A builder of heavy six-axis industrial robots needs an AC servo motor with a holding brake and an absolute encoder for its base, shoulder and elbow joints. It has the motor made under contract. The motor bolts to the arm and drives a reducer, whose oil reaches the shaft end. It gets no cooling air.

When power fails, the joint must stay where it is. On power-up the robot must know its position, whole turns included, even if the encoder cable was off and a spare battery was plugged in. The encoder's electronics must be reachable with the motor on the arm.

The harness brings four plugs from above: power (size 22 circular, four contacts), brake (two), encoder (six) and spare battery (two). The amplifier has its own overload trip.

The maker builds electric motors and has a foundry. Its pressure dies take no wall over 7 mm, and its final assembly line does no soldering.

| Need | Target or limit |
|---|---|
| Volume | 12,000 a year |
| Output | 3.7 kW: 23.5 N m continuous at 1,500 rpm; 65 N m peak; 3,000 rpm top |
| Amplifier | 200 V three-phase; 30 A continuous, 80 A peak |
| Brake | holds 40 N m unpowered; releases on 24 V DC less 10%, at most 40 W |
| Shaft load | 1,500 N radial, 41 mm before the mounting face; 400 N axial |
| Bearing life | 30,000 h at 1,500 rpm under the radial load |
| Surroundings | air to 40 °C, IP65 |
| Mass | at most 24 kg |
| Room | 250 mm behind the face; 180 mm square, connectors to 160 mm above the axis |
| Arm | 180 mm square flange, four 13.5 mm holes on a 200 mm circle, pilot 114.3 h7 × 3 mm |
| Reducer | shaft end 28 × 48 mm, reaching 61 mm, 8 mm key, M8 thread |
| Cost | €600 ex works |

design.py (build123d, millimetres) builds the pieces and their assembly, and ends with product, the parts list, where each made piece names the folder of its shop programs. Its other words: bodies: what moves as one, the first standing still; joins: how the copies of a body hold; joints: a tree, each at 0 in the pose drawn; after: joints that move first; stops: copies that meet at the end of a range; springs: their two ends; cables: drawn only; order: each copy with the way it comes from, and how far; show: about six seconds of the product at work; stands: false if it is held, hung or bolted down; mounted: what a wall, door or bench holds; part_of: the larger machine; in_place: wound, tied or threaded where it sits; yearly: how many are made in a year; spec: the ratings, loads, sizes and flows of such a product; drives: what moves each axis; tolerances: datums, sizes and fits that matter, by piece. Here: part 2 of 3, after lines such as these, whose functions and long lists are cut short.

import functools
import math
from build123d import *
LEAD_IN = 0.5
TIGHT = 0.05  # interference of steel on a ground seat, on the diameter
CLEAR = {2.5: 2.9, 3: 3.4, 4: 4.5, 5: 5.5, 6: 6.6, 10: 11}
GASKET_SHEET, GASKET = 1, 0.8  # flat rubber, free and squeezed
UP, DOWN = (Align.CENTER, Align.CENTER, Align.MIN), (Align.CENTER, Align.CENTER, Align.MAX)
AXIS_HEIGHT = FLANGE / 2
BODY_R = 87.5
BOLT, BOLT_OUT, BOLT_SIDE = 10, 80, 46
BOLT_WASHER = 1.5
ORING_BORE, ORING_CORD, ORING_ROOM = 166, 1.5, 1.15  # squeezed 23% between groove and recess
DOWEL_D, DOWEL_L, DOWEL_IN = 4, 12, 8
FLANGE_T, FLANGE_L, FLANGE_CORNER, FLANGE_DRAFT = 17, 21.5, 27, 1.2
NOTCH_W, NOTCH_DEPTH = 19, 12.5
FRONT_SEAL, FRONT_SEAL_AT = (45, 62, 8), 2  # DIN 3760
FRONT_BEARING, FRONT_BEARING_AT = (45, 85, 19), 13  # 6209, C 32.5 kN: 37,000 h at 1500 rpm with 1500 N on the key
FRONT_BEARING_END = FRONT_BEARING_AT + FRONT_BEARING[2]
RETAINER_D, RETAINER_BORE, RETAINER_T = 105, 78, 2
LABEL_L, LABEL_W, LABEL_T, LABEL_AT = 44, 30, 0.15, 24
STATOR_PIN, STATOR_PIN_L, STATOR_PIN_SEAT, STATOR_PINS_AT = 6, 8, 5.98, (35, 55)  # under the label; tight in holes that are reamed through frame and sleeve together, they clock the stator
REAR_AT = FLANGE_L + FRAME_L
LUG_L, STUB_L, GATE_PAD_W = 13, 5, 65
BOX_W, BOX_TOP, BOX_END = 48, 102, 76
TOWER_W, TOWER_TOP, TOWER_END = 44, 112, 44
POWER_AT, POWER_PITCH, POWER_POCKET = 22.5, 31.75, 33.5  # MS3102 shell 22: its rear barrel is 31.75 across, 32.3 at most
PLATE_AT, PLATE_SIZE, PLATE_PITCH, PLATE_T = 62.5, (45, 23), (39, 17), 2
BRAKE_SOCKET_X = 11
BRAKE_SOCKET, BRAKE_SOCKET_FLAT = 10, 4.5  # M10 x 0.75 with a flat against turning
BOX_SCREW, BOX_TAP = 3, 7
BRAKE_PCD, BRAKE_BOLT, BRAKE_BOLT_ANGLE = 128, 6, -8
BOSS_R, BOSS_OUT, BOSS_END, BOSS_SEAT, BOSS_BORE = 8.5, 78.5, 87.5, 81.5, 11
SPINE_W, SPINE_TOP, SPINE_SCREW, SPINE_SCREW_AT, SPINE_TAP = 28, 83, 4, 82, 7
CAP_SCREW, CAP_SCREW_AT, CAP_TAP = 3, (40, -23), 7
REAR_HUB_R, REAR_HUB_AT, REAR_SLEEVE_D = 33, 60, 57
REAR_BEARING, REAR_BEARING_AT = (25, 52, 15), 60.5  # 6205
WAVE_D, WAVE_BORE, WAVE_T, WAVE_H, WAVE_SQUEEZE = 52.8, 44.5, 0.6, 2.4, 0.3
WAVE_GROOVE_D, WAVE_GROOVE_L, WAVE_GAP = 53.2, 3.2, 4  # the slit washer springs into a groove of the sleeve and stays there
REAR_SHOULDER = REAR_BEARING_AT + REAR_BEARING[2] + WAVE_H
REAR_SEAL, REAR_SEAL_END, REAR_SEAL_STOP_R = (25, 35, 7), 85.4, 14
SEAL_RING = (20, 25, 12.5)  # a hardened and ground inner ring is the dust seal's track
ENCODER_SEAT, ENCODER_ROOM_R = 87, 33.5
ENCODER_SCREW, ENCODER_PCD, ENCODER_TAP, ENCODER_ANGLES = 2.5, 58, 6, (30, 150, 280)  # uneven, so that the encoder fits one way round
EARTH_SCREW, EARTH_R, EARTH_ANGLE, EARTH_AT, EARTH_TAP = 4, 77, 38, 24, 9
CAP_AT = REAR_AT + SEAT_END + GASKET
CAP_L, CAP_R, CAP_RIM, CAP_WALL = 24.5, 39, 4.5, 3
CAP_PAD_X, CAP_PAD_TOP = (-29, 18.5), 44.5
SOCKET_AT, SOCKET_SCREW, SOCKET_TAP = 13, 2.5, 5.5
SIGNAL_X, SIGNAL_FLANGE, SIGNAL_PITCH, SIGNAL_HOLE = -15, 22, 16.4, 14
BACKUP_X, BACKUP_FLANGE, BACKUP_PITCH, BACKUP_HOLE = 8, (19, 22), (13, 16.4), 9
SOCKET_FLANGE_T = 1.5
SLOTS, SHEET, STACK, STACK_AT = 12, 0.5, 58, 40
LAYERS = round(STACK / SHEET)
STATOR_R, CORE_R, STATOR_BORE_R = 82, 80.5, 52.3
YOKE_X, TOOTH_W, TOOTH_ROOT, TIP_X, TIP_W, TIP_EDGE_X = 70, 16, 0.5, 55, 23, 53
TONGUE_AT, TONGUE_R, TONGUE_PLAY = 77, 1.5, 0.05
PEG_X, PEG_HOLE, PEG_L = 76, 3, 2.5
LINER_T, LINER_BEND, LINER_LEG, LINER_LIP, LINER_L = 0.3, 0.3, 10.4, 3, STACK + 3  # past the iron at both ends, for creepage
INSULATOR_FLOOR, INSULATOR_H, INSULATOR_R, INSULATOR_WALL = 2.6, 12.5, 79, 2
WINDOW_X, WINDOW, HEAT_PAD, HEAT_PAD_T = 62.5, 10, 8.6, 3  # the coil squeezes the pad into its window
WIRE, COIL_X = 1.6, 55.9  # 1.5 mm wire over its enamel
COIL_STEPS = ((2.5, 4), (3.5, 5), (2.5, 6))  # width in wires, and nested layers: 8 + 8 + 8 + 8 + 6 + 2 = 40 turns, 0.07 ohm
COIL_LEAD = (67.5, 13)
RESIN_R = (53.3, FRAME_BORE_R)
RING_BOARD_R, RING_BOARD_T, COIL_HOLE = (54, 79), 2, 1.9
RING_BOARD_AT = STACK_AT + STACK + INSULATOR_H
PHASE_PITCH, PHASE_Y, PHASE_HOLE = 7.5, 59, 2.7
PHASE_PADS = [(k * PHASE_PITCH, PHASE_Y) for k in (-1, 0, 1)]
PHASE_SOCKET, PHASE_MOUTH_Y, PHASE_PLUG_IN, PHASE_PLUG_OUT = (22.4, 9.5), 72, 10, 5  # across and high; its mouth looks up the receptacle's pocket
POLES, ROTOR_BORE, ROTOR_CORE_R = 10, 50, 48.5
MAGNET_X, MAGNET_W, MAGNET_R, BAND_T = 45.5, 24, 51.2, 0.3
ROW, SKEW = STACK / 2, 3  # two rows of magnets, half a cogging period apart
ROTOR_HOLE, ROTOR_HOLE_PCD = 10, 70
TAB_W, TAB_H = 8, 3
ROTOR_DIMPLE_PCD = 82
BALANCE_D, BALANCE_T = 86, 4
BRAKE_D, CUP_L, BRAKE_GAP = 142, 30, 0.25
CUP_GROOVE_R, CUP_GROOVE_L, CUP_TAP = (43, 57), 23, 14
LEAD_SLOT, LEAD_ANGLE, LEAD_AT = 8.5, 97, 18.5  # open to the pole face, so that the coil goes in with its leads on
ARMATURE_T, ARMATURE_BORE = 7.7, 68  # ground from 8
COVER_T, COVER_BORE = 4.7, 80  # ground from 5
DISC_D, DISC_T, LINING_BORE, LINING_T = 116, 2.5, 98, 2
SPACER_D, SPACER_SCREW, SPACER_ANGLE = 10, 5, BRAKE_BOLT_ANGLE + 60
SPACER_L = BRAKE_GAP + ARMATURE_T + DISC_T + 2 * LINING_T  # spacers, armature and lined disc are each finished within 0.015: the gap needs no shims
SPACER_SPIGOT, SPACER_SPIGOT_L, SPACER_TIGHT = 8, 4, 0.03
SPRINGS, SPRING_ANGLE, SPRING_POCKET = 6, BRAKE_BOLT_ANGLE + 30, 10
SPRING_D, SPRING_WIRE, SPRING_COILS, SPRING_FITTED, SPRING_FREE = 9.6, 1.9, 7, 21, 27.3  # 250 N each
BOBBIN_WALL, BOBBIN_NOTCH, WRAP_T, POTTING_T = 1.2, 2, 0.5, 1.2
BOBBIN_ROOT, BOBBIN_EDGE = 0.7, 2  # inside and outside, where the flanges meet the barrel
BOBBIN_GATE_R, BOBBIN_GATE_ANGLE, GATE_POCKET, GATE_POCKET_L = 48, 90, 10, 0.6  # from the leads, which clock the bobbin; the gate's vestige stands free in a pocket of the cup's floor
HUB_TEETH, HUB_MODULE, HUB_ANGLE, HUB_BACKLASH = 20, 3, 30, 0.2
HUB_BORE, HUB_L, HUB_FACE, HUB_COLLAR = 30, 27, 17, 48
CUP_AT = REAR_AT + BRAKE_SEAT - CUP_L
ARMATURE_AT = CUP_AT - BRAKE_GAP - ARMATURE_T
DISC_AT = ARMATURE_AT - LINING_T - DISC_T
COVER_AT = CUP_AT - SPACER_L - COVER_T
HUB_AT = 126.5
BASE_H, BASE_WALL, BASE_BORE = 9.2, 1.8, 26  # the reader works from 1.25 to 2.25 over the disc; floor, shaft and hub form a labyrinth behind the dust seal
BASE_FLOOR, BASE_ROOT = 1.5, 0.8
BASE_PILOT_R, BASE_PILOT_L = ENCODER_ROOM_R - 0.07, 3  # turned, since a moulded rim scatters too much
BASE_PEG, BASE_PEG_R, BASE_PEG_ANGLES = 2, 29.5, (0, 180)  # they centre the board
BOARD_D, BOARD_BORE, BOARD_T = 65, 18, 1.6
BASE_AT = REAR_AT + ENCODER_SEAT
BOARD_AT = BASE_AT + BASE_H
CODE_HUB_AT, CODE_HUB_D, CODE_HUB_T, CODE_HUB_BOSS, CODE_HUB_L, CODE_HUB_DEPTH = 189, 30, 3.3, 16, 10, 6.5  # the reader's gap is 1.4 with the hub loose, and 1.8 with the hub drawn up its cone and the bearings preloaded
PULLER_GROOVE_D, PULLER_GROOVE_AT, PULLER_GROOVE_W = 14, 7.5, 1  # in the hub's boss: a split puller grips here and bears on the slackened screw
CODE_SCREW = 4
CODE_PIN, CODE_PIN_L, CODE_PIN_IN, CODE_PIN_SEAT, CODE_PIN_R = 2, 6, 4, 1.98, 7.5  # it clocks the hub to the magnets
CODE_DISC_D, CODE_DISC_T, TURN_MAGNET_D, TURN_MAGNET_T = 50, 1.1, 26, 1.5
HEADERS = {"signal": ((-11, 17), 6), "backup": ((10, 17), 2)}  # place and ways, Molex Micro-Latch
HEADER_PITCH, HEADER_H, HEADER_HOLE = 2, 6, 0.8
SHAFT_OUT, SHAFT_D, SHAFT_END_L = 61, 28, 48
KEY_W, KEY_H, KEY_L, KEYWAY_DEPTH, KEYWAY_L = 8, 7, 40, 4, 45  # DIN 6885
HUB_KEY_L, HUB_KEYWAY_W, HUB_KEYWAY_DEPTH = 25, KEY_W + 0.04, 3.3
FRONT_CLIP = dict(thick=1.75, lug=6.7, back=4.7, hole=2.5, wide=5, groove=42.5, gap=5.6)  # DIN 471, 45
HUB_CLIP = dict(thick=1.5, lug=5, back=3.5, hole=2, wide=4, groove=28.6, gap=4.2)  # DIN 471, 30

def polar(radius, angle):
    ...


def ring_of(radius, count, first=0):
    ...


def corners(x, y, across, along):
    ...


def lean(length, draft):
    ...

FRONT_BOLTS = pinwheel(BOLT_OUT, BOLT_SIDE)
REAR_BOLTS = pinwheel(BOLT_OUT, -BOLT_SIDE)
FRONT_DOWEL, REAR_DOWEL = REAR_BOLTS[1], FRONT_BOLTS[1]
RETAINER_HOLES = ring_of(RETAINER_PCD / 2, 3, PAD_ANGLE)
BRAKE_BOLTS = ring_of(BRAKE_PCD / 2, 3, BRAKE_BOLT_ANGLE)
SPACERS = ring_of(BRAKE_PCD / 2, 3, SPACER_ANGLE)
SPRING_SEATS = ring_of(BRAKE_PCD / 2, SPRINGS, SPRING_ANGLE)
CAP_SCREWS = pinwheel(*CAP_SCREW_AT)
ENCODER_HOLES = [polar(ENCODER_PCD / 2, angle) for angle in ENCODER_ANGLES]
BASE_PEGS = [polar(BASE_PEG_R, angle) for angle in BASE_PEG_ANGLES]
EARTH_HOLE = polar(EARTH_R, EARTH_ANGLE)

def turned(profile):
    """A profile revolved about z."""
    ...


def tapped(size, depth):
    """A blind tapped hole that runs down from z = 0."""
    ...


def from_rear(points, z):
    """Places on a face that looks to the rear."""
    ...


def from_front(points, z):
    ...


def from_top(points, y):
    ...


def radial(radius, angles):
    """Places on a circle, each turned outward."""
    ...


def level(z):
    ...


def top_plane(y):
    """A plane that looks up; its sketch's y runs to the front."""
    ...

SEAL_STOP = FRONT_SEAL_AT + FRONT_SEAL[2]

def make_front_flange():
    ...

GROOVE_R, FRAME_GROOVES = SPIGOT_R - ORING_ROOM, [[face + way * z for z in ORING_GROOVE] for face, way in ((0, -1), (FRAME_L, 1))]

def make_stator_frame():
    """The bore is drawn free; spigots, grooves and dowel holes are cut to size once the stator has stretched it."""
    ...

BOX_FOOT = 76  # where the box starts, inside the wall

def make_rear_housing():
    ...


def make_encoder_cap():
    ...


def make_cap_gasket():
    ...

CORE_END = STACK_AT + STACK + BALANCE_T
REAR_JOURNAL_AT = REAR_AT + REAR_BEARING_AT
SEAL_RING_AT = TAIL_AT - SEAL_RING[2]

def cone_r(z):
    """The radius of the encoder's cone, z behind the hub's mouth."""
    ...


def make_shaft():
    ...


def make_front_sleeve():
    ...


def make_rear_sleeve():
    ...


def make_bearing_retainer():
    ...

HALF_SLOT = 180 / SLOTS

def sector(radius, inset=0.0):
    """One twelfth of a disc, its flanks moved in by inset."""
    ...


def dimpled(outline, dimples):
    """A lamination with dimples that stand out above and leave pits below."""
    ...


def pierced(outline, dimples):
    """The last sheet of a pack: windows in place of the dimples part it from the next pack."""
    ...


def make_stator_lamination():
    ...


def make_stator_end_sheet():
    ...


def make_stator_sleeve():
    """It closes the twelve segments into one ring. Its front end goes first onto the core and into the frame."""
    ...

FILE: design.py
LINER_LIP_ANGLE = math.degrees(math.atan2((TIP_W - TOOTH_W) / 2, TIP_X - TIP_EDGE_X))


def liner_profiles():
    """The film's two sides on one flank of a tooth: under the yoke, along the tooth, onto its tip."""
    y, lip = TOOTH_W / 2, polar(LINER_LIP, 180 - LINER_LIP_ANGLE)
    shift = LINER_T * math.tan(math.radians(LINER_LIP_ANGLE / 2))
    across = LINER_T / math.cos(math.radians(LINER_LIP_ANGLE))
    outer = [(YOKE_X, y + LINER_LEG), (YOKE_X, y), (TIP_X, y), (TIP_X + lip[0], y + lip[1])]
    inner = [(outer[3][0], outer[3][1] + across), (TIP_X + shift, y + LINER_T), (YOKE_X - LINER_T, y + LINER_T), (YOKE_X - LINER_T, y + LINER_LEG)]
    return outer, inner


def make_slot_liner():
    y, (outer, inner) = TOOTH_W / 2, liner_profiles()
    with BuildPart() as liner:
        with BuildSketch() as section:
            Polygon(*outer, *inner, align=None)
            fillet([v for v in section.vertices() if abs(v.Y - y) < 0.01], LINER_BEND + LINER_T)
            fillet([v for v in section.vertices() if abs(v.Y - y - LINER_T) < 0.001], LINER_BEND)
        extrude(amount=LINER_L / 2, both=True)
    return liner.part


COIL_INSIDE = TOOTH_W / 2 + LINER_T + 0.05
COIL_CORNER = 1.5


def make_end_insulator():
    """It lies on z = 0, on one end of a segment, between the ends of the two slot liners."""
    wall_x, width = YOKE_X + 0.05, TOOTH_W - 0.1
    with BuildPart() as insulator:
        # the floor over the tooth, round-edged for the wire, with the window for the heat pad
        with BuildSketch(Plane.YZ.offset(TIP_X - 1)) as floor:
            Rectangle(width, INSULATOR_FLOOR, align=(Align.CENTER, Align.MIN))
            fillet(floor.vertices().group_by(Axis.Y)[-1], COIL_CORNER)
        extrude(amount=YOKE_X - TIP_X + 2)
        with Locations((WINDOW_X, 0)):
            Box(WINDOW, WINDOW, 3 * INSULATOR_FLOOR, mode=Mode.SUBTRACT)
        # the plate on the yoke
        with BuildSketch():
            add(sector(INSULATOR_R, TONGUE_R + 0.3))
            with Locations((wall_x, 0)):
                Rectangle(STATOR_R, STATOR_R, align=(Align.MAX, Align.CENTER), mode=Mode.SUBTRACT)
        extrude(amount=INSULATOR_WALL)
        # two outer coil supports, which carry the connection board, and the inner flange
        with BuildSketch():
            with Locations((wall_x + 0.1, 11), (wall_x + 0.1, -11)):
                Rectangle(INSULATOR_WALL, 13, align=(Align.MIN, Align.CENTER))
        extrude(amount=INSULATOR_H, taper=1)
        with BuildSketch():
            with Locations((COIL_X - 0.1, 0)):
                Rectangle(INSULATOR_WALL, width - 0.1, align=(Align.MAX, Align.CENTER))
        extrude(amount=INSULATOR_H - 2, taper=1)
        with Locations((PEG_X, 0)):
            Cone(PEG_HOLE / 2 - 0.15, PEG_HOLE / 2 - 0.05, PEG_L, align=(Align.CENTER, Align.CENTER, Align.MAX))
    return insulator.part


def make_heat_pad():
    with BuildPart() as pad:
        with BuildSketch():
            RectangleRounded(HEAT_PAD, HEAT_PAD, 1)
        extrude(amount=HEAT_PAD_T)
    return pad.part


def coil_block():
    """The outside of a coil, its middle at z = 0, both ends led to the rear."""
    x = COIL_X
    with BuildPart() as block:
        for wires, layers in COIL_STEPS:
            build = WIRE * (1 + (layers - 1) * math.sin(math.radians(60)))
            with BuildSketch(Plane.YZ.offset(x)):
                RectangleRounded(2 * (COIL_INSIDE + build), STACK + 2 * (INSULATOR_FLOOR + build), COIL_CORNER + build)
            extrude(amount=wires * WIRE)
            x += wires * WIRE
        with Locations(*[(COIL_LEAD[0], side * COIL_LEAD[1], STACK / 2) for side in (1, -1)]):
            Cylinder(WIRE / 2, INSULATOR_H + RING_BOARD_T + 1, align=UP)
    return block.part


def make_stator_coil():
    with BuildPart() as coil:
        add(coil_block())
        with BuildSketch(Plane.YZ):
            RectangleRounded(2 * COIL_INSIDE, STACK + 2 * INSULATOR_FLOOR, COIL_CORNER)
        extrude(amount=YOKE_X, mode=Mode.SUBTRACT)
    return coil.part


def make_stator_resin():
    """Poured under vacuum round a mandrel: it fills the slots, parts the phases and embeds the coil ends."""
    outer, inner = liner_profiles()
    with BuildPart() as resin:
        with BuildSketch():
            add(sector(RESIN_R[1]))
            Circle(RESIN_R[0], mode=Mode.SUBTRACT)
        extrude(amount=STACK / 2 + INSULATOR_H, both=True)
        # the room of yoke, tooth and liners
        with BuildSketch():
            with Locations((YOKE_X, 0)):
                Rectangle(STATOR_R, STATOR_R, align=(Align.MIN, Align.CENTER))
        extrude(amount=STACK / 2, both=True, mode=Mode.SUBTRACT)
        with BuildSketch():
            flank = [(0, TIP_W / 2), (TIP_EDGE_X, TIP_W / 2), *inner, outer[0]]
            Polygon(*[(x, -y) for x, y in flank], *flank[::-1], align=None)
        extrude(amount=LINER_L / 2, both=True, mode=Mode.SUBTRACT)
        with Locations(*from_rear([(0, 0)], STACK / 2), *from_front([(0, 0)], -STACK / 2)):
            add(make_end_insulator(), mode=Mode.SUBTRACT)
        add(coil_block(), mode=Mode.SUBTRACT)
    return resin.part.solids().sort_by(SortBy.VOLUME)[-1]


COIL_PADS = [polar(math.hypot(*COIL_LEAD), 2 * HALF_SLOT * k + side * math.degrees(math.atan2(COIL_LEAD[1], COIL_LEAD[0]))) for k in range(SLOTS) for side in (-1, 1)]


def make_connection_board():
    with BuildPart() as board:
        with BuildSketch():
            Circle(RING_BOARD_R[1])
            Circle(RING_BOARD_R[0], mode=Mode.SUBTRACT)
            for holes, diameter in ((COIL_PADS, COIL_HOLE), (PHASE_PADS, PHASE_HOLE)):
                with Locations(*holes):
                    Circle(diameter / 2, mode=Mode.SUBTRACT)
        extrude(amount=RING_BOARD_T)
    return board.part


PHASE_CAVITY = (PHASE_SOCKET[0] - 2.4, PHASE_SOCKET[1] - 2.4)


def make_phase_socket():
    """It lies on the board at z = 0; a funnel and a keyway take the plug."""
    with BuildPart() as socket:
        with Locations((0, PHASE_Y - 3)):
            Box(PHASE_SOCKET[0], PHASE_MOUTH_Y - PHASE_Y + 3, PHASE_SOCKET[1], align=(Align.CENTER, Align.MIN, Align.MIN))
        with Locations(*from_top([(0, PHASE_SOCKET[1] / 2)], PHASE_MOUTH_Y)):
            Box(*PHASE_CAVITY, PHASE_PLUG_IN, align=DOWN, mode=Mode.SUBTRACT)
        chamfer(socket.faces().sort_by(Axis.Y)[-1].inner_wires()[0].edges(), 0.8)
        with Locations((PHASE_PITCH / 2, PHASE_MOUTH_Y, PHASE_SOCKET[1])):
            Box(2.4, PHASE_PLUG_IN, PHASE_SOCKET[1] / 2, align=(Align.CENTER, Align.MAX, Align.MAX), mode=Mode.SUBTRACT)
        with Locations(*PHASE_PADS):
            Cylinder(PHASE_HOLE / 2 - 0.1, RING_BOARD_T, align=DOWN)
    return socket.part


def make_phase_plug():
    """Its shoulder lies on z = 0, its nose points down."""
    with BuildPart() as housing:
        Box(PHASE_CAVITY[0] + 0.04, PHASE_CAVITY[1] + 0.04, PHASE_PLUG_IN - 0.2, align=DOWN)
        chamfer(housing.edges().group_by(Axis.Z)[0], 1)
        with Locations((PHASE_PITCH / 2, -PHASE_SOCKET[1] / 2)):
            Box(2, PHASE_SOCKET[1] / 2, PHASE_PLUG_IN - 2, align=(Align.CENTER, Align.MIN, Align.MAX))
        Box(*PHASE_SOCKET, PHASE_PLUG_OUT, align=UP)
    return housing.part


# ---------------------------------------------------------------- rotor


ROTOR_DIMPLES = ring_of(ROTOR_DIMPLE_PCD / 2, POLES // 2, 90 + 180 / POLES)


def rotor_outline():
    """Its magnet seats stand half the skew beside its tab: the rear pack is the same pack turned over."""
    with BuildSketch() as outline:
        Circle(ROTOR_CORE_R)
        with PolarLocations(MAGNET_X, POLES, 90 + SKEW / 2):
            Rectangle(ROTOR_CORE_R - MAGNET_X + 1, MAGNET_W + 0.2, align=(Align.MIN, Align.CENTER), mode=Mode.SUBTRACT)
        Circle((ROTOR_BORE - TIGHT) / 2, mode=Mode.SUBTRACT)
        with Locations((0, ROTOR_BORE / 2 - TAB_H + 0.3)):
            Rectangle(TAB_W - 0.08, TAB_H + 1, align=(Align.CENTER, Align.MIN))
        with PolarLocations(ROTOR_HOLE_PCD / 2, POLES, 90):
            Circle(ROTOR_HOLE / 2, mode=Mode.SUBTRACT)
    return outline.sketch


def make_rotor_lamination():
    return dimpled(rotor_outline(), ROTOR_DIMPLES)


def make_rotor_end_sheet():
    return pierced(rotor_outline(), ROTOR_DIMPLES)


def make_magnet():
    with BuildPart() as magnet:
        with BuildSketch():
            Circle(MAGNET_R)
            with Locations((MAGNET_X, 0)):
                Rectangle(MAGNET_R, MAGNET_W, align=(Align.MIN, Align.CENTER), mode=Mode.INTERSECT)
        extrude(amount=ROW - 0.2)
    return magnet.part


def make_rotor_band():
    return ring(2 * (MAGNET_R + BAND_T), 2 * MAGNET_R, STACK - 0.2)


BALANCE_BORE = [((ROTOR_BORE - TIGHT) / 2 + LEAD_IN, BALANCE_T), ((ROTOR_BORE - TIGHT) / 2, BALANCE_T - LEAD_IN), ((ROTOR_BORE - TIGHT) / 2, 0)]


def make_balance_ring():
    with BuildPart() as disc:
        with BuildSketch(Plane.XZ):
            Polygon((BALANCE_D / 2, 0), (BALANCE_D / 2, BALANCE_T), *BALANCE_BORE, align=None)
        revolve(axis=Axis.Z)
    return disc.part


# ---------------------------------------------------------------- brake

CUP_OUTSIDE = [(BRAKE_D / 2 - 1, CUP_L), (BRAKE_D / 2, CUP_L - 1), (BRAKE_D / 2, LEAD_IN), (BRAKE_D / 2 - LEAD_IN, 0)]
CUP_BORE = [(REAR_HUB_R + 1, CUP_L), (REAR_HUB_R, CUP_L - 1), (REAR_HUB_R, 0)]
SPRING_DEPTH = SPRING_FITTED - BRAKE_GAP
SPACER_TAP, SPACER_SEAT_L = 18, SPACER_SPIGOT_L + 1
GATE_POCKET_AT = polar(sum(CUP_GROOVE_R) / 2, LEAD_ANGLE + BOBBIN_GATE_ANGLE)

def make_field_cup():
    """Its pole faces lie on z = 0."""
    with BuildPart() as cup:
        with BuildSketch(Plane.XZ):
            Polygon(*CUP_OUTSIDE, *CUP_BORE[::-1], align=None)
            with Locations((CUP_GROOVE_R[0], 0)):
                Rectangle(CUP_GROOVE_R[1] - CUP_GROOVE_R[0], CUP_GROOVE_L, align=Align.MIN, mode=Mode.SUBTRACT)
        revolve(axis=Axis.Z)
        with Locations(*SPRING_SEATS):
            Hole(SPRING_POCKET / 2, SPRING_DEPTH)
        with Locations(*from_front(SPACERS, 0)):
            add(tapped(SPACER_SCREW, SPACER_TAP), mode=Mode.SUBTRACT)
            CounterSinkHole(SPACER_SPIGOT / 2, SPACER_SPIGOT / 2 + 0.3, SPACER_SEAT_L, 90)
        with Locations(*from_rear(BRAKE_BOLTS, CUP_L)):
            add(tapped(BRAKE_BOLT, CUP_TAP), mode=Mode.SUBTRACT)
        with Locations(*radial(BRAKE_PCD / 2, [LEAD_ANGLE])):
            Box(20, LEAD_SLOT, CUP_GROOVE_L, align=UP, mode=Mode.SUBTRACT)
        with Locations((*GATE_POCKET_AT, CUP_GROOVE_L)):
            Cylinder(GATE_POCKET / 2, GATE_POCKET_L, align=UP, mode=Mode.SUBTRACT)
    return cup.part


BOBBIN_R = (CUP_GROOVE_R[0] + 0.15, CUP_GROOVE_R[1] - 0.3)
BOBBIN_L = CUP_GROOVE_L - POTTING_T - 0.3
WINDING_SECTION = [(BOBBIN_R[0] + BOBBIN_WALL + 0.3, BOBBIN_WALL + 0.15), (BOBBIN_R[1], BOBBIN_WALL - 0.1), (BOBBIN_R[1], BOBBIN_L - BOBBIN_WALL + 0.1), (BOBBIN_R[0] + BOBBIN_WALL + 0.3, BOBBIN_L - BOBBIN_WALL - 0.15)]


def winding_room():
    with BuildPart() as room:
        with BuildSketch(Plane.XZ) as section:
            Polygon(*WINDING_SECTION, align=None)
            fillet(section.vertices().group_by(Axis.X)[0], BOBBIN_ROOT)
        revolve(axis=Axis.Z)
    return room.part


def make_brake_bobbin():
    """The winding's sleeved start runs out through the notch, which lies along x."""
    with BuildPart() as bobbin:
        with BuildSketch(Plane.XZ) as section:
            Polygon((BOBBIN_R[0] + lean(BOBBIN_L, 0.7), 0), (BOBBIN_R[1], 0), (BOBBIN_R[1], BOBBIN_L), (BOBBIN_R[0], BOBBIN_L), align=None)
            fillet(section.vertices().sort_by(Axis.X)[:2], BOBBIN_EDGE)
        revolve(axis=Axis.Z)
        add(winding_room(), mode=Mode.SUBTRACT)
        with BuildSketch(Plane.YZ.offset(WINDING_SECTION[0][0] + BOBBIN_ROOT + 0.1)):
            with Locations((0, BOBBIN_L)):
                Rectangle(BOBBIN_NOTCH, 4 * BOBBIN_WALL)
        extrude(amount=BOBBIN_R[1] - BOBBIN_R[0], taper=-2, mode=Mode.SUBTRACT)
    return bobbin.part


def make_brake_winding():
    """Under its tape wrap; the splices lie in the cup's slot."""
    with BuildPart() as winding:
        add(winding_room())
        Cylinder(BOBBIN_R[1] - WRAP_T, BOBBIN_L, align=UP, mode=Mode.INTERSECT)
    return winding.part


def make_potting():
    """It covers the coil and fills the slot, which lies along x, round the two leads."""
    with BuildPart() as resin:
        add(ring(2 * CUP_GROOVE_R[1] - 0.15, 2 * CUP_GROOVE_R[0] + 0.15, POTTING_T))
        for start, high in ((CUP_GROOVE_R[1] - 1, POTTING_T), (CUP_GROOVE_R[1], CUP_GROOVE_L - 0.2)):
            with Locations((start, 0)):
                Box(BRAKE_D / 2 - 0.2 - start, LEAD_SLOT - 0.15, high, align=(Align.MIN, Align.CENTER, Align.MIN))
        with BuildSketch(Plane.YZ.offset(CUP_GROOVE_R[1])):
            with Locations((0, LEAD_AT)):
                SlotOverall(4.5, 2)
        extrude(amount=BRAKE_D / 2, mode=Mode.SUBTRACT)
    return resin.part


def make_brake_spring():
    return ring(SPRING_D, SPRING_D - 2 * SPRING_WIRE, SPRING_FITTED)


def notched_plate(bore, notch):
    """A brake plate with three notches in its rim, on the spacers' circle."""
    with BuildSketch() as outline:
        Circle(BRAKE_D / 2)
        with PolarLocations(BRAKE_PCD / 2 + notch, 3, SPACER_ANGLE):
            SlotCenterToCenter(2 * notch, notch, mode=Mode.SUBTRACT)
        fillet([v for v in outline.vertices() if math.hypot(v.X, v.Y) > BRAKE_D / 2 - 0.01 and abs(v.Y) > 0.01], 2.5)
        Circle(bore / 2, mode=Mode.SUBTRACT)
    return outline.sketch


def make_armature():
    with BuildPart() as armature:
        extrude(notched_plate(ARMATURE_BORE, SPACER_D + 0.3), amount=ARMATURE_T)
    return armature.part


def make_cover_plate():
    with BuildPart() as plate:
        extrude(notched_plate(COVER_BORE, CLEAR[SPACER_SCREW]), amount=COVER_T)
    return plate.part


SPACER_SPIGOT_R, SPACER_BORE = (SPACER_SPIGOT + SPACER_TIGHT) / 2, 5.3
SPACER_FOOT = [(SPACER_SPIGOT_R - 0.3, -SPACER_SPIGOT_L), (SPACER_SPIGOT_R, 0.6 - SPACER_SPIGOT_L), (SPACER_SPIGOT_R, 0), (SPACER_D / 2, 0)]
SPACER_TOP = [(SPACER_D / 2 - 0.3, SPACER_L), (SPACER_D / 2, SPACER_L - 0.3)]


def make_brake_spacer():
    with BuildPart() as spacer:
        with BuildSketch(Plane.XZ):
            Polygon(*SPACER_FOOT, *SPACER_TOP[::-1], (SPACER_BORE / 2 + LEAD_IN, SPACER_L), (SPACER_BORE / 2, SPACER_L - LEAD_IN), (SPACER_BORE / 2, -SPACER_SPIGOT_L), align=None)
        revolve(axis=Axis.Z)
    return spacer.part


SPLINE_R = HUB_TEETH * HUB_MODULE / 2


def spline_outline(root, tip, play):
    """Twenty stub teeth with involute flanks; play is added to each tooth's thickness."""
    base = SPLINE_R * math.cos(math.radians(HUB_ANGLE))
    involute = lambda r: math.degrees(math.sqrt((r / base) ** 2 - 1) - math.acos(base / r))
    half = lambda r: 90 / HUB_TEETH + math.degrees(play / 2 / SPLINE_R) + involute(SPLINE_R) - involute(r)
    with BuildSketch() as outline:
        with BuildLine():
            for k in range(HUB_TEETH):
                at, step = 360 * k / HUB_TEETH, 360 / HUB_TEETH
                for side in (-1, 1):
                    ThreePointArc(*[polar(r, at + side * half(r)) for r in (root, SPLINE_R, tip)])
                Line(polar(tip, at - half(tip)), polar(tip, at + half(tip)))
                Line(polar(root, at + half(root)), polar(root, at + step - half(root)))
        make_face()
    return outline.sketch


def hub_teeth():
    return spline_outline(SPLINE_R - 0.7 * HUB_MODULE, SPLINE_R + 0.5 * HUB_MODULE, -HUB_BACKLASH)


HUB_CONE = SPLINE_R + 2.5 - HUB_COLLAR / 2
HUB_LEAD_IN = [(HUB_COLLAR / 2, HUB_FACE), (HUB_COLLAR / 2 + HUB_CONE, HUB_FACE - HUB_CONE)]  # a 45 degree cone from the collar lifts a disc that has dropped 2 mm between the spacers


def make_brake_hub():
    with BuildPart() as hub:
        extrude(hub_teeth(), amount=HUB_FACE, dir=(0, 0, 1))
        add(turned([*HUB_LEAD_IN, (HUB_LEAD_IN[1][0], HUB_FACE)]), mode=Mode.SUBTRACT)
        Cylinder(HUB_COLLAR / 2, HUB_L, align=(Align.CENTER, Align.CENTER, Align.MIN))
        Hole(HUB_BORE / 2)
        Box(HUB_KEYWAY_W, HUB_BORE / 2 + HUB_KEYWAY_DEPTH, 2 * HUB_L, align=(Align.CENTER, Align.MIN, Align.CENTER), mode=Mode.SUBTRACT)
        chamfer([e for e in hub.edges().filter_by(GeomType.CIRCLE).group_by(Axis.Z)[0] if abs(e.radius - HUB_BORE / 2) < 0.01], LEAD_IN)
    return hub.part


def make_brake_disc():
    with BuildPart() as disc:
        with BuildSketch():
            Circle(DISC_D / 2)
            add(spline_outline(SPLINE_R - 0.5 * HUB_MODULE, SPLINE_R + 0.65 * HUB_MODULE, 0), mode=Mode.SUBTRACT)
        extrude(amount=DISC_T)
    return disc.part


def make_brake_lining():
    with BuildPart() as lining:
        with BuildSketch():
            Circle(DISC_D / 2)
            Circle(LINING_BORE / 2, mode=Mode.SUBTRACT)
        extrude(amount=LINING_T)
    return lining.part


# ---------------------------------------------------------------- encoder

CODE_HUB_OUTSIDE = [(CODE_HUB_BOSS / 2 - LEAD_IN, CODE_HUB_L), (CODE_HUB_BOSS / 2, CODE_HUB_L - LEAD_IN), (CODE_HUB_BOSS / 2, CODE_HUB_T), (CODE_HUB_D / 2, CODE_HUB_T), (CODE_HUB_D / 2, 0)]
CODE_HUB_BORE = [(cone_r(0) + 0.3, 0), (cone_r(0.3), 0.3), (cone_r(CODE_HUB_DEPTH), CODE_HUB_DEPTH), (CLEAR[CODE_SCREW] / 2, CODE_HUB_DEPTH)]
CODE_PIN_WAY, CODE_PIN_WAY_L = CODE_PIN + 0.05, 2


def make_encoder_hub():
    with BuildPart() as hub:
        with BuildSketch(Plane.XZ):
            Polygon(*CODE_HUB_OUTSIDE, *CODE_HUB_BORE, (CLEAR[CODE_SCREW] / 2, CODE_HUB_L), align=None)
            with Locations((PULLER_GROOVE_D / 2, PULLER_GROOVE_AT)):
                Rectangle(CODE_HUB_BOSS / 2, PULLER_GROOVE_W, align=Align.MIN, mode=Mode.SUBTRACT)
        revolve(axis=Axis.Z)
        with Locations((0, CODE_PIN_R)):
            Cylinder(CODE_PIN_WAY / 2, CODE_PIN_WAY_L, align=UP, mode=Mode.SUBTRACT)
    return hub.part


def make_code_disc():
    with BuildPart() as disc:
        add(ring(CODE_DISC_D, CODE_HUB_BOSS + 0.1, CODE_DISC_T))
        chamfer(disc.edges().filter_by(GeomType.CIRCLE).sort_by(SortBy.RADIUS)[:2], 0.3)
    return disc.part


def make_turn_magnet():
    return ring(TURN_MAGNET_D, CODE_HUB_BOSS + 0.1, TURN_MAGNET_T)


BASE_PILOT = [(BASE_PILOT_R - 0.3, 0), (BASE_PILOT_R, 0.3), (BASE_PILOT_R, BASE_PILOT_L)]


def make_encoder_base(pilot=BASE_PILOT):
    """A plastic cup that carries the board and centres it in the housing."""
    r = ENCODER_ROOM_R - 0.35
    with BuildPart() as base:
        with BuildSketch(Plane.XZ):
            Polygon((BASE_BORE / 2, 0), *pilot, (r, BASE_PILOT_L), (r - lean(BASE_H - BASE_PILOT_L, 0.7), BASE_H), (BASE_BORE / 2, BASE_H), align=None)
        revolve(axis=Axis.Z)
        # the disc's room, round the bosses of screws and pegs
        with BuildPart(mode=Mode.SUBTRACT) as room:
            with BuildSketch(level(BASE_FLOOR)) as floor:
                Circle(r - BASE_WALL)
                with Locations(*radial(ENCODER_PCD / 2 + 3, ENCODER_ANGLES)):
                    SlotCenterToCenter(6, 6.2, mode=Mode.SUBTRACT)
                with Locations(*radial(BASE_PEG_R + 3, BASE_PEG_ANGLES)):
                    SlotCenterToCenter(6, BASE_PEG + 0.8, mode=Mode.SUBTRACT)
                fillet([v for v in floor.vertices() if math.hypot(v.X, v.Y) > r - BASE_WALL - 0.01], BASE_ROOT + 0.2)
            extrude(amount=BASE_H, taper=-0.8)
            fillet(room.faces().sort_by(Axis.Z)[0].edges(), BASE_ROOT)
        with Locations(*from_rear(BASE_PEGS, BASE_H)):
            Cone(BASE_PEG / 2, BASE_PEG / 2 - 0.1, BOARD_T + 0.4, align=UP)
        with Locations(*ENCODER_HOLES):
            Cone(CLEAR[ENCODER_SCREW] / 2 - 0.05, CLEAR[ENCODER_SCREW] / 2 + 0.05, BASE_H, align=(Align.CENTER, Align.CENTER, Align.MIN), mode=Mode.SUBTRACT)
    return base.part


PEG_WAY = BASE_PEG + 0.1


def header_pins(ways, pitch=HEADER_PITCH):
    return [((k - (ways - 1) / 2) * pitch, 0) for k in range(ways)]


def make_encoder_board():
    with BuildPart() as board:
        with BuildSketch():
            Circle(BOARD_D / 2)
            Circle(BOARD_BORE / 2, mode=Mode.SUBTRACT)
            with Locations(*ENCODER_HOLES):
                Circle(2.7 / 2, mode=Mode.SUBTRACT)
            with Locations(*BASE_PEGS):
                Circle(PEG_WAY / 2, mode=Mode.SUBTRACT)
            for place, ways in HEADERS.values():
                with Locations(place), Locations(*header_pins(ways)):
                    Circle(HEADER_HOLE / 2, mode=Mode.SUBTRACT)
        extrude(amount=BOARD_T)
    return board.part


def header(ways, pitch=HEADER_PITCH):
    """A socket, keyed by the slot in its wall."""
    length = (ways - 1) * pitch + 4
    with BuildPart() as socket:
        Box(length, 4.5, HEADER_H, align=UP)
        with Locations((0, 0, 1.5)):
            Box(length - 1, 3.5, HEADER_H, align=UP, mode=Mode.SUBTRACT)
            Box(1, 3, HEADER_H, align=(Align.CENTER, Align.MIN, Align.MIN), mode=Mode.SUBTRACT)
        with Locations(*header_pins(ways, pitch)):
            Cylinder(0.3, BOARD_T + 1.2, align=DOWN)
    return socket.part


def plug(ways, pitch=HEADER_PITCH):
    """A cable plug with its key."""
    length = (ways - 1) * pitch + 3.04
    with BuildPart() as housing:
        Box(length, 3.54, HEADER_H - 1.5, align=UP)
        Box(0.9, 2.2, HEADER_H - 1.5, align=(Align.CENTER, Align.MIN, Align.MIN))
        with Locations((0, 0, HEADER_H - 1.5)):
            Box(length + 0.9, 4.4, 2, align=UP)
    return housing.part


# ---------------------------------------------------------------- bought parts

POWER_FLANGE, POWER_FLANGE_T, POWER_BARREL, POWER_H = 41, 2.5, 34.9, 22  # 1 3/8-18 UNEF
POWER_TAIL, POWER_TAIL_L = 31.75, 8
POWER_CONTACTS, POWER_CUP_END = ring_of(7, 4), -14
BRAKE_BARREL, BRAKE_H, BRAKE_TAIL, BRAKE_PITCH = 14, 6.5, 7, 4
SIGNAL_BARREL, SIGNAL_H, BACKUP_BARREL, BACKUP_H, SOCKET_TAIL, PIN_L = 15, 8, 10, 13, 14, 3
BRAKE_CONTACTS, SIGNAL_CONTACTS, BACKUP_CONTACTS = ring_of(BRAKE_PITCH / 2, 2), ring_of(4, 6), ring_of(1.5, 2)
CAP_STRETCH = 0.97  # a dust cap's bore over its barrel
LUG_T, LUG_REACH, LUG_BARREL = 1, 15, 5


def ring(outer, bore, height, edge=0):
    with BuildPart() as solid:
        with BuildSketch(Plane.XZ) as section:
            with Locations((bore / 2, 0)):
                Rectangle((outer - bore) / 2, height, align=Align.MIN)
            if edge:
                chamfer(section.vertices(), edge)
        revolve(axis=Axis.Z)
    return solid.part


def cap_screw(size, length, knurls=0):
    """ISO 4762."""
    head, key = {3: (5.5, 2.5), 4: (7, 3), 5: (8.5, 4), 6: (10, 5), 10: (16, 8)}[size]
    with BuildPart() as screw:
        add(turned([(0, -length), (0.4 * size, -length), (size / 2, 0.1 * size - length), (size / 2, 0), (head / 2, 0), (head / 2, 0.9 * size), (head / 2 - 0.1 * size, size), (0, size)]))
        with BuildSketch(level(size)):
            RegularPolygon(key / 2, 6, major_radius=False)
        extrude(amount=-0.55 * size, mode=Mode.SUBTRACT)
        if knurls:
            with BuildSketch(level(0.2 * size)):
                with PolarLocations(head / 2 + 0.1, knurls):
                    Rectangle(0.45, 0.45, rotation=45)
            extrude(amount=size, mode=Mode.SUBTRACT)
    return screw.part


def sems_screw(size, length):
    """ISO 7045 pan head screw over its captive spring washer."""
    head, high = {2.5: (5, 2.1), 3: (5.6, 2.4), 4: (8, 3.1)}[size]
    washer = 0.3 * size
    with BuildPart() as screw:
        with BuildSketch(Plane.XZ) as section:
            Polygon((0, -length), (0.4 * size, -length), (size / 2, 0.1 * size - length), (size / 2, 0), (head / 2, 0), (head / 2, 0.7 * washer), (head / 2 - 0.3, washer),
                    (head / 2, 1.3 * washer), (head / 2, washer + high), (0, washer + high), align=None)
            fillet(section.vertices().group_by(Axis.Y)[-1].sort_by(Axis.X)[-1], 0.45 * high)
        revolve(axis=Axis.Z)
        with BuildSketch(level(washer + high)):
            Rectangle(0.55 * head, 0.22 * size)
            Rectangle(0.22 * size, 0.55 * head)
        extrude(amount=-0.6 * high, mode=Mode.SUBTRACT)
    return screw.part


def make_cable_screw():
    """ISO 7045, M4 x 6."""
    with BuildPart() as screw:
        add(turned([(0, -6), (1.6, -6), (2, -5.5), (2, 0), (4, 0), (4, 1.4), (3.5, 2.4), (2.4, 3.1), (0, 3.1)]))
        with BuildSketch(level(3.1)):
            Rectangle(4.4, 0.9)
            Rectangle(0.9, 4.4)
        extrude(amount=-1.8, mode=Mode.SUBTRACT)
    return screw.part


def button_screw(length):
    """ISO 7380, M4."""
    with BuildPart() as screw:
        add(turned([(0, -length), (1.6, -length), (2, 0.4 - length), (2, 0), (3.8, 0), (3.8, 0.4), (3.2, 1.3), (1.9, 2.2), (0, 2.2)]))
        with BuildSketch(level(2.2)):
            RegularPolygon(1.25, 6, major_radius=False)
        extrude(amount=-1.4, mode=Mode.SUBTRACT)
    return screw.part


def make_bolt_washer():
    return ring(16, 10.3, BOLT_WASHER, 0.2)  # conical spring washer, drawn pressed flat


def make_sealing_ring():
    return ring(10, 6.2, 1)


def dowel_pin(diameter, length):
    """ISO 2338."""
    r, lead = diameter / 2, 0.1 * diameter
    return turned([(0, 0), (r - lead, 0), (r, lead), (r, length - lead), (r - lead, length), (0, length)])


def make_o_ring():
    with BuildPart() as o_ring:
        with BuildSketch(Plane.XZ):
            with Locations(((ORING_BORE + ORING_CORD) / 2, 0)):
                Circle(ORING_CORD / 2)
        revolve(axis=Axis.Z)
    return o_ring.part


def bearing_rings(bore, outer, width):
    """Inner ring with its raceway, and outer ring with balls and seals."""
    shoulder, lip = bore / 2 + 0.16 * (outer - bore), outer / 2 - 0.13 * (outer - bore)
    pitch_r, ball = (bore + outer) / 4, 0.145 * (outer - bore)
    with BuildPart() as inside:
        add(ring(2 * shoulder, bore, width, 0.6))
        with Locations((0, 0, width / 2)):
            Torus(pitch_r, ball + 0.03, mode=Mode.SUBTRACT)
    with BuildPart() as outside:
        add(ring(outer, 2 * lip, width, 0.6))
        with Locations((0, 0, 0.7)):
            add(ring(2 * lip + 1, 2 * shoulder + 0.2, width - 1.4))
        with Locations((0, 0, width / 2)):
            Torus(pitch_r, ball)
    return inside.part, outside.part


def shaft_seal(shaft, outer, width):
    """Lip seal, DIN 3760 A; its open side with the garter spring looks to +z."""
    r, room = shaft / 2, (outer - shaft) / 2
    case = [(0.93, 0), (1, 0.1), (1, 0.9), (0.93, 1), (0.76, 1), (0.72, 0.95), (0.72, 0.28)]
    lip = [(0.3, 0.28), (0.25, 0.42), (0.3, 0.56), (0.3, 0.76), (0.36, 0.8), (0.36, 0.88), (0.3, 0.95), (0.23, 0.95), (0, 0.72), (0.205, 0.28), (0.22, 0)]
    with BuildPart() as seal:
        with BuildSketch(Plane.XZ):
            with BuildLine():
                Polyline(*[(r + a * room, b * width) for a, b in case], *[(r + a * width, b * width) for a, b in lip], close=True)
            make_face()
            with Locations((r + 0.34 * width, 0.66 * width)):
                Circle(0.07 * width)
        revolve(axis=Axis.Z)
    return seal.part


def make_dust_seal():
    """Two light lips without a spring, with a ring of grease between them; its open side looks to +z."""
    shaft, outer, width = REAR_SEAL
    r, room = shaft / 2, (outer - shaft) / 2
    case = [(0.93, 0), (1, 0.1), (1, 0.9), (0.93, 1), (0.76, 1), (0.72, 0.95), (0.72, 0.28)]
    lips = [(0.4, 0.28), (0.3, 0.42), (0.16, 0.85), (0, 0.75), (0.2, 0.38), (0.18, 0.26), (0, 0.14), (0.05, 0.05), (0.24, 0.12), (0.3, 0)]
    return turned([(r + a * room, b * width) for a, b in case + lips])


def make_seal_ring():
    return ring(SEAL_RING[1], SEAL_RING[0], SEAL_RING[2], 0.5)


def make_wave_washer():
    """Three waves preload the rear bearing."""
    wave = (WAVE_H + WAVE_SQUEEZE - WAVE_T) / 2
    rims = [Edge.make_spline([(*polar(d / 2, a), wave + wave * math.cos(math.radians(3 * a))) for a in range(0, 360, 10)], periodic=True) for d in (WAVE_BORE, WAVE_D)]
    with BuildPart() as washer:
        extrude(Face.make_surface_from_curves(*rims), amount=WAVE_T, dir=(0, 0, 1))
        with Locations(*radial(WAVE_D / 2, [90])):
            Box(WAVE_D - WAVE_BORE + 2, WAVE_GAP, 4 * WAVE_H, mode=Mode.SUBTRACT)
    return washer.part


def circlip(thick, lug, back, hole, wide, groove, gap):
    inner, across = groove / 2, (gap + wide) / 2
    down = math.sqrt((inner + lug - hole) ** 2 - across**2)
    with BuildPart() as clip:
        with BuildSketch() as flat:
            with Locations((0, 0.2 * back)):
                Circle(inner + 0.8 * back)
            with Locations((-across, -0.6 * inner), (across, -0.6 * inner)):
                Rectangle(wide, inner + lug, align=(Align.CENTER, Align.MAX))
            Circle(inner + lug, mode=Mode.INTERSECT)
            Circle(inner, mode=Mode.SUBTRACT)
            Rectangle(gap, inner + 2 * lug, align=(Align.CENTER, Align.MAX), mode=Mode.SUBTRACT)
            fillet(flat.vertices(), 0.15 * back)
            with Locations((-across, -down), (across, -down)):
                Circle(hole / 2, mode=Mode.SUBTRACT)
        extrude(amount=thick)
    return clip.part


def make_output_key():
    with BuildPart() as key:
        Box(KEY_L, KEY_W, KEY_H, align=UP)
        chamfer(key.edges(), 0.3)
    return key.part


def make_hub_key():
    with BuildPart() as key:
        with BuildSketch():
            SlotOverall(HUB_KEY_L, KEY_W)
        extrude(amount=KEY_H)
        chamfer(key.edges().group_by(Axis.Z)[0] + key.edges().group_by(Axis.Z)[-1], 0.3)
    return key.part


def socket_body(barrel, high, tail, tail_l, contacts, pin, pin_end):
    """A round receptacle on z = 0: keyed shell, pins, and solder cups below."""
    floor = 0.35 * high
    with BuildPart() as body:
        Cylinder(barrel / 2, high, align=UP)
        chamfer(body.edges().sort_by(Axis.Z)[-1], 0.03 * barrel)
        Cylinder(tail / 2, tail_l, align=DOWN)
        with BuildSketch(level(floor)):
            Circle(0.42 * barrel)
            with Locations((0, 0.42 * barrel)):
                Rectangle(0.08 * barrel, 0.1 * barrel, mode=Mode.SUBTRACT)
        extrude(amount=high, mode=Mode.SUBTRACT)
        with Locations(*from_rear(contacts, pin_end)):
            Cylinder(pin / 2, 0.9 * high - pin_end, align=UP)
    return body.part


def socket_flange(size, corner, thick, holes, screw, opening=0):
    with BuildPart() as flange:
        with BuildSketch():
            RectangleRounded(*size, corner)
            with Locations(*holes):
                Circle(screw / 2 + 0.1, mode=Mode.SUBTRACT)
            if opening:
                Circle(opening / 2, mode=Mode.SUBTRACT)
        extrude(amount=thick)
    return flange.part


POWER_FACE = dict(size=(POWER_FLANGE, POWER_FLANGE), corner=4, holes=corners(0, 0, POWER_PITCH, POWER_PITCH), screw=BOX_SCREW)
SIGNAL_FACE = dict(size=(SIGNAL_FLANGE, SIGNAL_FLANGE), corner=2.5, holes=corners(0, 0, SIGNAL_PITCH, SIGNAL_PITCH), screw=SOCKET_SCREW)
BACKUP_FACE = dict(size=BACKUP_FLANGE, corner=2.5, holes=corners(0, 0, *BACKUP_PITCH)[1::2], screw=SOCKET_SCREW)


def make_power_receptacle():
    with BuildPart() as receptacle:
        add(socket_body(POWER_BARREL, POWER_H, POWER_TAIL, POWER_TAIL_L, POWER_CONTACTS, 3.6, POWER_CUP_END))
        add(socket_flange(thick=POWER_FLANGE_T, **POWER_FACE))
    return receptacle.part


def make_signal_receptacle():
    with BuildPart() as receptacle:
        add(socket_body(SIGNAL_BARREL, SIGNAL_H, SIGNAL_HOLE - 0.4, SOCKET_TAIL, SIGNAL_CONTACTS, 1, -SOCKET_TAIL - PIN_L))
        add(socket_flange(thick=SOCKET_FLANGE_T, **SIGNAL_FACE))
    return receptacle.part


def make_backup_receptacle():
    with BuildPart() as receptacle:
        add(socket_body(BACKUP_BARREL, BACKUP_H, BACKUP_HOLE - 0.4, SOCKET_TAIL, BACKUP_CONTACTS, 1, -SOCKET_TAIL - PIN_L))
        add(socket_flange(thick=SOCKET_FLANGE_T, **BACKUP_FACE))
    return receptacle.part


def make_brake_receptacle():
    with BuildPart() as receptacle:
        add(socket_body(BRAKE_BARREL, BRAKE_H, BRAKE_SOCKET, BRAKE_TAIL, BRAKE_CONTACTS, 1.5, -BRAKE_TAIL - PIN_L))
        with Locations((-BRAKE_SOCKET_FLAT, 0)):
            Box(BRAKE_SOCKET, BRAKE_SOCKET, BRAKE_TAIL, align=(Align.MAX, Align.CENTER, Align.MAX), mode=Mode.SUBTRACT)
        with Locations(*from_front(BRAKE_CONTACTS, -BRAKE_TAIL - PIN_L)):
            Hole(HEADER_HOLE / 2, PIN_L)
    return receptacle.part


def make_brake_gasket():
    return ring(BRAKE_BARREL - 0.5, BRAKE_SOCKET, GASKET_SHEET)


def make_panel_nut():
    with BuildPart() as nut:
        with BuildSketch():
            RegularPolygon(6, 6, major_radius=False)
            Circle(BRAKE_SOCKET / 2, mode=Mode.SUBTRACT)
        extrude(amount=2)
    return nut.part


def dust_cap(barrel, depth, outer, top, high, edge, pip):
    """A dip-moulded cap: outer across at its mouth, top across at its crown, with the pip of the last drop."""
    bore = CAP_STRETCH * barrel
    with BuildPart() as cap:
        with BuildSketch(Plane.XZ) as section:
            Polygon((bore / 2, 0), (outer / 2, 0), (top / 2, high - 2 * pip), (top / 9, high - pip), (top / 24, high), (0, high), (0, high - 2 * pip - 1), (0.3 * bore, high - 2 * pip - 1), (bore / 2, depth), align=None)
            fillet([v for v in section.vertices() if abs(v.X - top / 2) < 0.01 and v.Y > 1], edge)
        revolve(axis=Axis.Z)
    return cap.part


def make_power_cap():
    return dust_cap(POWER_BARREL, 19.5, 36.8, 36.6, 27.5, 9, 1.3)


def make_brake_cap():
    return dust_cap(BRAKE_BARREL, BRAKE_H + GASKET, 16.6, 16.4, 10, 3, 0.7)


def make_signal_cap():
    return dust_cap(SIGNAL_BARREL, SIGNAL_H - SOCKET_FLANGE_T, 17, 16.8, 9.5, 3, 0.8)


def make_backup_boot():
    return dust_cap(BACKUP_BARREL, BACKUP_H - SOCKET_FLANGE_T, 15, 12.4, 16.5, 2.5, 0.4)


def make_rating_label():
    with BuildPart() as label:
        add(ring(2 * (BODY_R + LABEL_T), 2 * BODY_R, LABEL_L))
        with BuildSketch(top_plane(BOX_FOOT)):
            with Locations((0, -LABEL_L / 2)):
                RectangleRounded(LABEL_W, LABEL_L - 0.2, 2)
        extrude(amount=BODY_R, mode=Mode.INTERSECT)
    return label.part


def make_earth_terminal():
    """Crimp ring terminal; its barrel lies along x."""
    with BuildPart() as terminal:
        with BuildSketch():
            Circle(4)
            Rectangle(LUG_REACH - 5, LUG_BARREL - 1, align=(Align.MIN, Align.CENTER))
            Circle(4.3 / 2, mode=Mode.SUBTRACT)
        extrude(amount=LUG_T)
        with BuildSketch(Plane.YZ.offset(LUG_REACH)):
            with Locations((0, LUG_BARREL / 2)):
                Circle(LUG_BARREL / 2)
                Circle(LUG_BARREL / 2 - 0.8, mode=Mode.SUBTRACT)
        extrude(amount=-7)
    return terminal.part


# ---------------------------------------------------------------- assembly; the motor lies along x, its shaft toward -x

MOTOR = Plane((0, 0, AXIS_HEIGHT), x_dir=(0, 1, 0), z_dir=(1, 0, 0)).location
FLIP = Rot(180, 0, 0)


def at(z, angle=0):
    return MOTOR * Pos(0, 0, z) * Rot(0, 0, angle)


def on_top(x, y, z):
    return MOTOR * from_top([(x, z)], y)[0]


def spot(x, y, z):
    """A point of the motor in the product's frame."""
    return [round(z, 2), round(x, 2), round(AXIS_HEIGHT + y, 2)]


def way(x, y, z):
    return [round(z, 3), round(x, 3), round(y, 3)]


TEETH = [2 * HALF_SLOT * k for k in range(SLOTS)]
STACK_MID, STACK_END = STACK_AT + STACK / 2, STACK_AT + STACK
STACK_ENDS = [place for a in TEETH for place in (at(STACK_AT, a) * FLIP, at(STACK_END, a))]
ROW_LAYERS = LAYERS // 2
ROTOR_ROWS = [at(STACK_AT), at(STACK_END) * Rot(0, 180, 0)]
MAGNETS = [(STACK_AT + ROW * row + 0.1, 90 + SKEW * (0.5 - row) + 360 * k / POLES) for row in (0, 1) for k in range(POLES)]
SINK = (GASKET_SHEET - GASKET) / 2  # a gasket is drawn free, so far into each of its seats
POWER_SEAT, PLATE_SEAT, SOCKET_SEAT = TOWER_TOP + GASKET, BOX_TOP + GASKET, CAP_PAD_TOP + GASKET
BRAKE_SOCKET_SEAT = PLATE_SEAT + PLATE_T + GASKET
POWER_Z, PLATE_Z, SOCKET_Z = REAR_AT + POWER_AT, REAR_AT + PLATE_AT, CAP_AT + SOCKET_AT
BOBBIN_AT = CUP_AT + POTTING_T + 0.15
BOARD_TOP, RING_TOP = BOARD_AT + BOARD_T, RING_BOARD_AT + RING_BOARD_T
PHASE_Z = RING_TOP + PHASE_SOCKET[1] / 2
BRAKE_PINS_Y = BRAKE_SOCKET_SEAT - BRAKE_TAIL - PIN_L
BRAKE_HEADER = on_top(BRAKE_SOCKET_X, BRAKE_PINS_Y, PLATE_Z) * FLIP
LUG_ANGLE = EARTH_ANGLE + 100
LUG = MOTOR * Pos(*EARTH_HOLE, REAR_AT + EARTH_AT) * Rot(0, 0, LUG_ANGLE) * FLIP

if __name__ == "__main__":
    stator_lamination, stator_end_sheet, rotor_lamination, rotor_end_sheet = make_stator_lamination(), make_stator_end_sheet(), make_rotor_lamination(), make_rotor_end_sheet()
    liner, insulator, heat_pad, coil, resin, magnet = make_slot_liner(), make_end_insulator(), make_heat_pad(), make_stator_coil(), make_stator_resin(), make_magnet()
    balance_ring, lining, spring, spacer = make_balance_ring(), make_brake_lining(), make_brake_spring(), make_brake_spacer()
    front_inner, front_outer = bearing_rings(*FRONT_BEARING)
    rear_inner, rear_outer = bearing_rings(*REAR_BEARING)
    o_ring, bolt_washer, sealing_ring = make_o_ring(), make_bolt_washer(), make_sealing_ring()
    dowel, stator_pin = dowel_pin(DOWEL_D, DOWEL_L), dowel_pin(STATOR_PIN, STATOR_PIN_L)
    front_screw, rear_screw, retainer_screw = cap_screw(BOLT, 30, knurls=60), cap_screw(BOLT, 35, knurls=60), button_screw(10)

    brake_screw, spacer_screw, cover_screw = cap_screw(BRAKE_BOLT, 20), cap_screw(SPACER_SCREW, 35), cap_screw(CAP_SCREW, 10)
    box_screw, socket_screw, board_screw = sems_screw(BOX_SCREW, 8), sems_screw(SOCKET_SCREW, 6), sems_screw(ENCODER_SCREW, 16)
    assembly = Compound(children=[
        at(0) * make_front_flange(),  # Front flange-1
        at(FLANGE_L) * make_stator_frame(),  # Stator frame-1
        at(REAR_AT) * make_rear_housing(),  # Rear housing-1
        at(CAP_AT) * make_encoder_cap(),  # Encoder cap-1
        at(CAP_AT - GASKET - SINK) * make_cap_gasket(),  # Cap gasket-1
        *[MOTOR * place * cover_screw for place in from_rear(CAP_SCREWS, CAP_AT + CAP_RIM)],  # Cap screw
        *[at(z) * o_ring for z in (FLANGE_L + sum(groove) / 2 for groove in FRAME_GROOVES)],  # O-ring
        *[MOTOR * place * dowel for place in from_front([FRONT_DOWEL], FLANGE_L + DOWEL_IN) + from_rear([REAR_DOWEL], REAR_AT - DOWEL_IN)],  # Dowel
        *[MOTOR * place * bolt_washer for place in from_front(FRONT_BOLTS, NOTCH_DEPTH) + from_rear(REAR_BOLTS, REAR_AT + LUG_L)],  # Spring washer
        *[MOTOR * place * front_screw for place in from_front(FRONT_BOLTS, NOTCH_DEPTH - BOLT_WASHER)],  # Front screw
        *[MOTOR * place * rear_screw for place in from_rear(REAR_BOLTS, REAR_AT + LUG_L + BOLT_WASHER)],  # Rear screw
        on_top(0, SPINE_TOP, REAR_AT + SPINE_SCREW_AT) * make_cable_screw(),  # Cable screw-1
        *[on_top(0, BODY_R - 0.1 - STATOR_PIN_L, FLANGE_L + z) * stator_pin for z in STATOR_PINS_AT],  # Stator pin
        at(FLANGE_L + LABEL_AT) * make_rating_label(),  # Rating label-1
        at(SEAL_STOP) * FLIP * shaft_seal(*FRONT_SEAL),  # Shaft seal-1
        at(FRONT_BEARING_AT) * make_front_sleeve(),  # Front sleeve-1
        at(FRONT_BEARING_AT) * front_outer,  # Front bearing outer-1
        at(FRONT_BEARING_AT) * front_inner,  # Front bearing inner-1
        at(FRONT_BEARING_END) * make_bearing_retainer(),  # Bearing retainer-1
        *[MOTOR * place * retainer_screw for place in from_rear(RETAINER_HOLES, FRONT_BEARING_END + RETAINER_T)],  # Retainer screw
        at(REAR_AT + REAR_SHOULDER) * FLIP * make_rear_sleeve(),  # Rear sleeve-1
        at(REAR_JOURNAL_AT) * rear_outer,  # Rear bearing outer-1
        at(REAR_JOURNAL_AT) * rear_inner,  # Rear bearing inner-1
        at(REAR_JOURNAL_AT + REAR_BEARING[2] - WAVE_SQUEEZE / 2) * make_wave_washer(),  # Wave washer-1
        at(REAR_AT + REAR_SEAL_END) * FLIP * make_dust_seal(),  # Dust seal-1
        at(SEAL_RING_AT) * make_seal_ring(),  # Seal ring-1
        *[at(STACK_AT + SHEET * i, a) * stator_lamination for a in TEETH for i in range(LAYERS - 1)],  # Stator lamination
        *[at(STACK_END - SHEET, a) * stator_end_sheet for a in TEETH],  # Stator end sheet
        at(STACK_AT) * make_stator_sleeve(),  # Stator sleeve-1
        *[at(STACK_MID, a) * side * liner for a in TEETH for side in (Location(), FLIP)],  # Slot liner
        *[place * insulator for place in STACK_ENDS],  # End insulator
        *[place * Pos(WINDOW_X, 0) * heat_pad for place in STACK_ENDS],  # Heat pad
        *[at(STACK_MID, a) * coil for a in TEETH],  # Stator coil
        *[at(STACK_MID, a) * resin for a in TEETH],  # Stator resin
        at(RING_BOARD_AT) * make_connection_board(),  # Connection board-1
        at(RING_TOP) * make_phase_socket(),  # Phase socket-1
        on_top(0, PHASE_MOUTH_Y, PHASE_Z) * make_phase_plug(),  # Phase plug-1
        at(0) * make_shaft(),  # Shaft-1
        on_top(0, SHAFT_D / 2 - KEYWAY_DEPTH, KEY_L / 2 - SHAFT_OUT) * Rot(0, 0, 90) * make_output_key(),  # Output key-1
        at(FRONT_BEARING_AT - FRONT_CLIP["thick"]) * circlip(**FRONT_CLIP),  # Front circlip-1
        *[place * balance_ring for place in (at(STACK_AT) * FLIP, at(CORE_END) * FLIP)],  # Balance ring
        *[place * Pos(0, 0, SHEET * i) * rotor_lamination for place in ROTOR_ROWS for i in range(ROW_LAYERS - 1)],  # Rotor lamination
        *[place * Pos(0, 0, ROW - SHEET) * rotor_end_sheet for place in ROTOR_ROWS],  # Rotor end sheet
        *[at(z, a) * magnet for z, a in MAGNETS],  # Magnet
        at(STACK_AT + 0.1) * make_rotor_band(),  # Rotor band-1
        on_top(0, HUB_BORE / 2 - KEYWAY_DEPTH, HUB_AT + HUB_L / 2) * Rot(0, 0, 90) * make_hub_key(),  # Hub key-1
        at(HUB_AT) * make_brake_hub(),  # Brake hub-1
        at(HUB_AT + HUB_L) * circlip(**HUB_CLIP),  # Hub circlip-1
        at(DISC_AT) * make_brake_disc(),  # Brake disc-1
        *[at(z) * lining for z in (DISC_AT - LINING_T, DISC_AT + DISC_T)],  # Brake lining
        at(ARMATURE_AT) * make_armature(),  # Armature-1
        at(COVER_AT) * make_cover_plate(),  # Cover plate-1
        at(CUP_AT) * make_field_cup(),  # Field cup-1
        at(BOBBIN_AT, LEAD_ANGLE) * make_brake_bobbin(),  # Brake bobbin-1
        at(BOBBIN_AT) * make_brake_winding(),  # Brake coil-1
        at(BOBBIN_AT - POTTING_T, LEAD_ANGLE) * make_potting(),  # Potting resin-1
        *[MOTOR * place * spring for place in from_rear(SPRING_SEATS, CUP_AT - BRAKE_GAP)],  # Brake spring
        *[MOTOR * place * spacer for place in from_front(SPACERS, CUP_AT)],  # Brake spacer
        *[MOTOR * place * spacer_screw for place in from_front(SPACERS, COVER_AT)],  # Spacer screw
        *[MOTOR * place * sealing_ring for place in from_rear(BRAKE_BOLTS, REAR_AT + BOSS_SEAT)],  # Sealing ring
        *[MOTOR * place * brake_screw for place in from_rear(BRAKE_BOLTS, REAR_AT + BOSS_SEAT + 1)],  # Brake screw
        at(BASE_AT) * make_encoder_base(),  # Encoder base-1
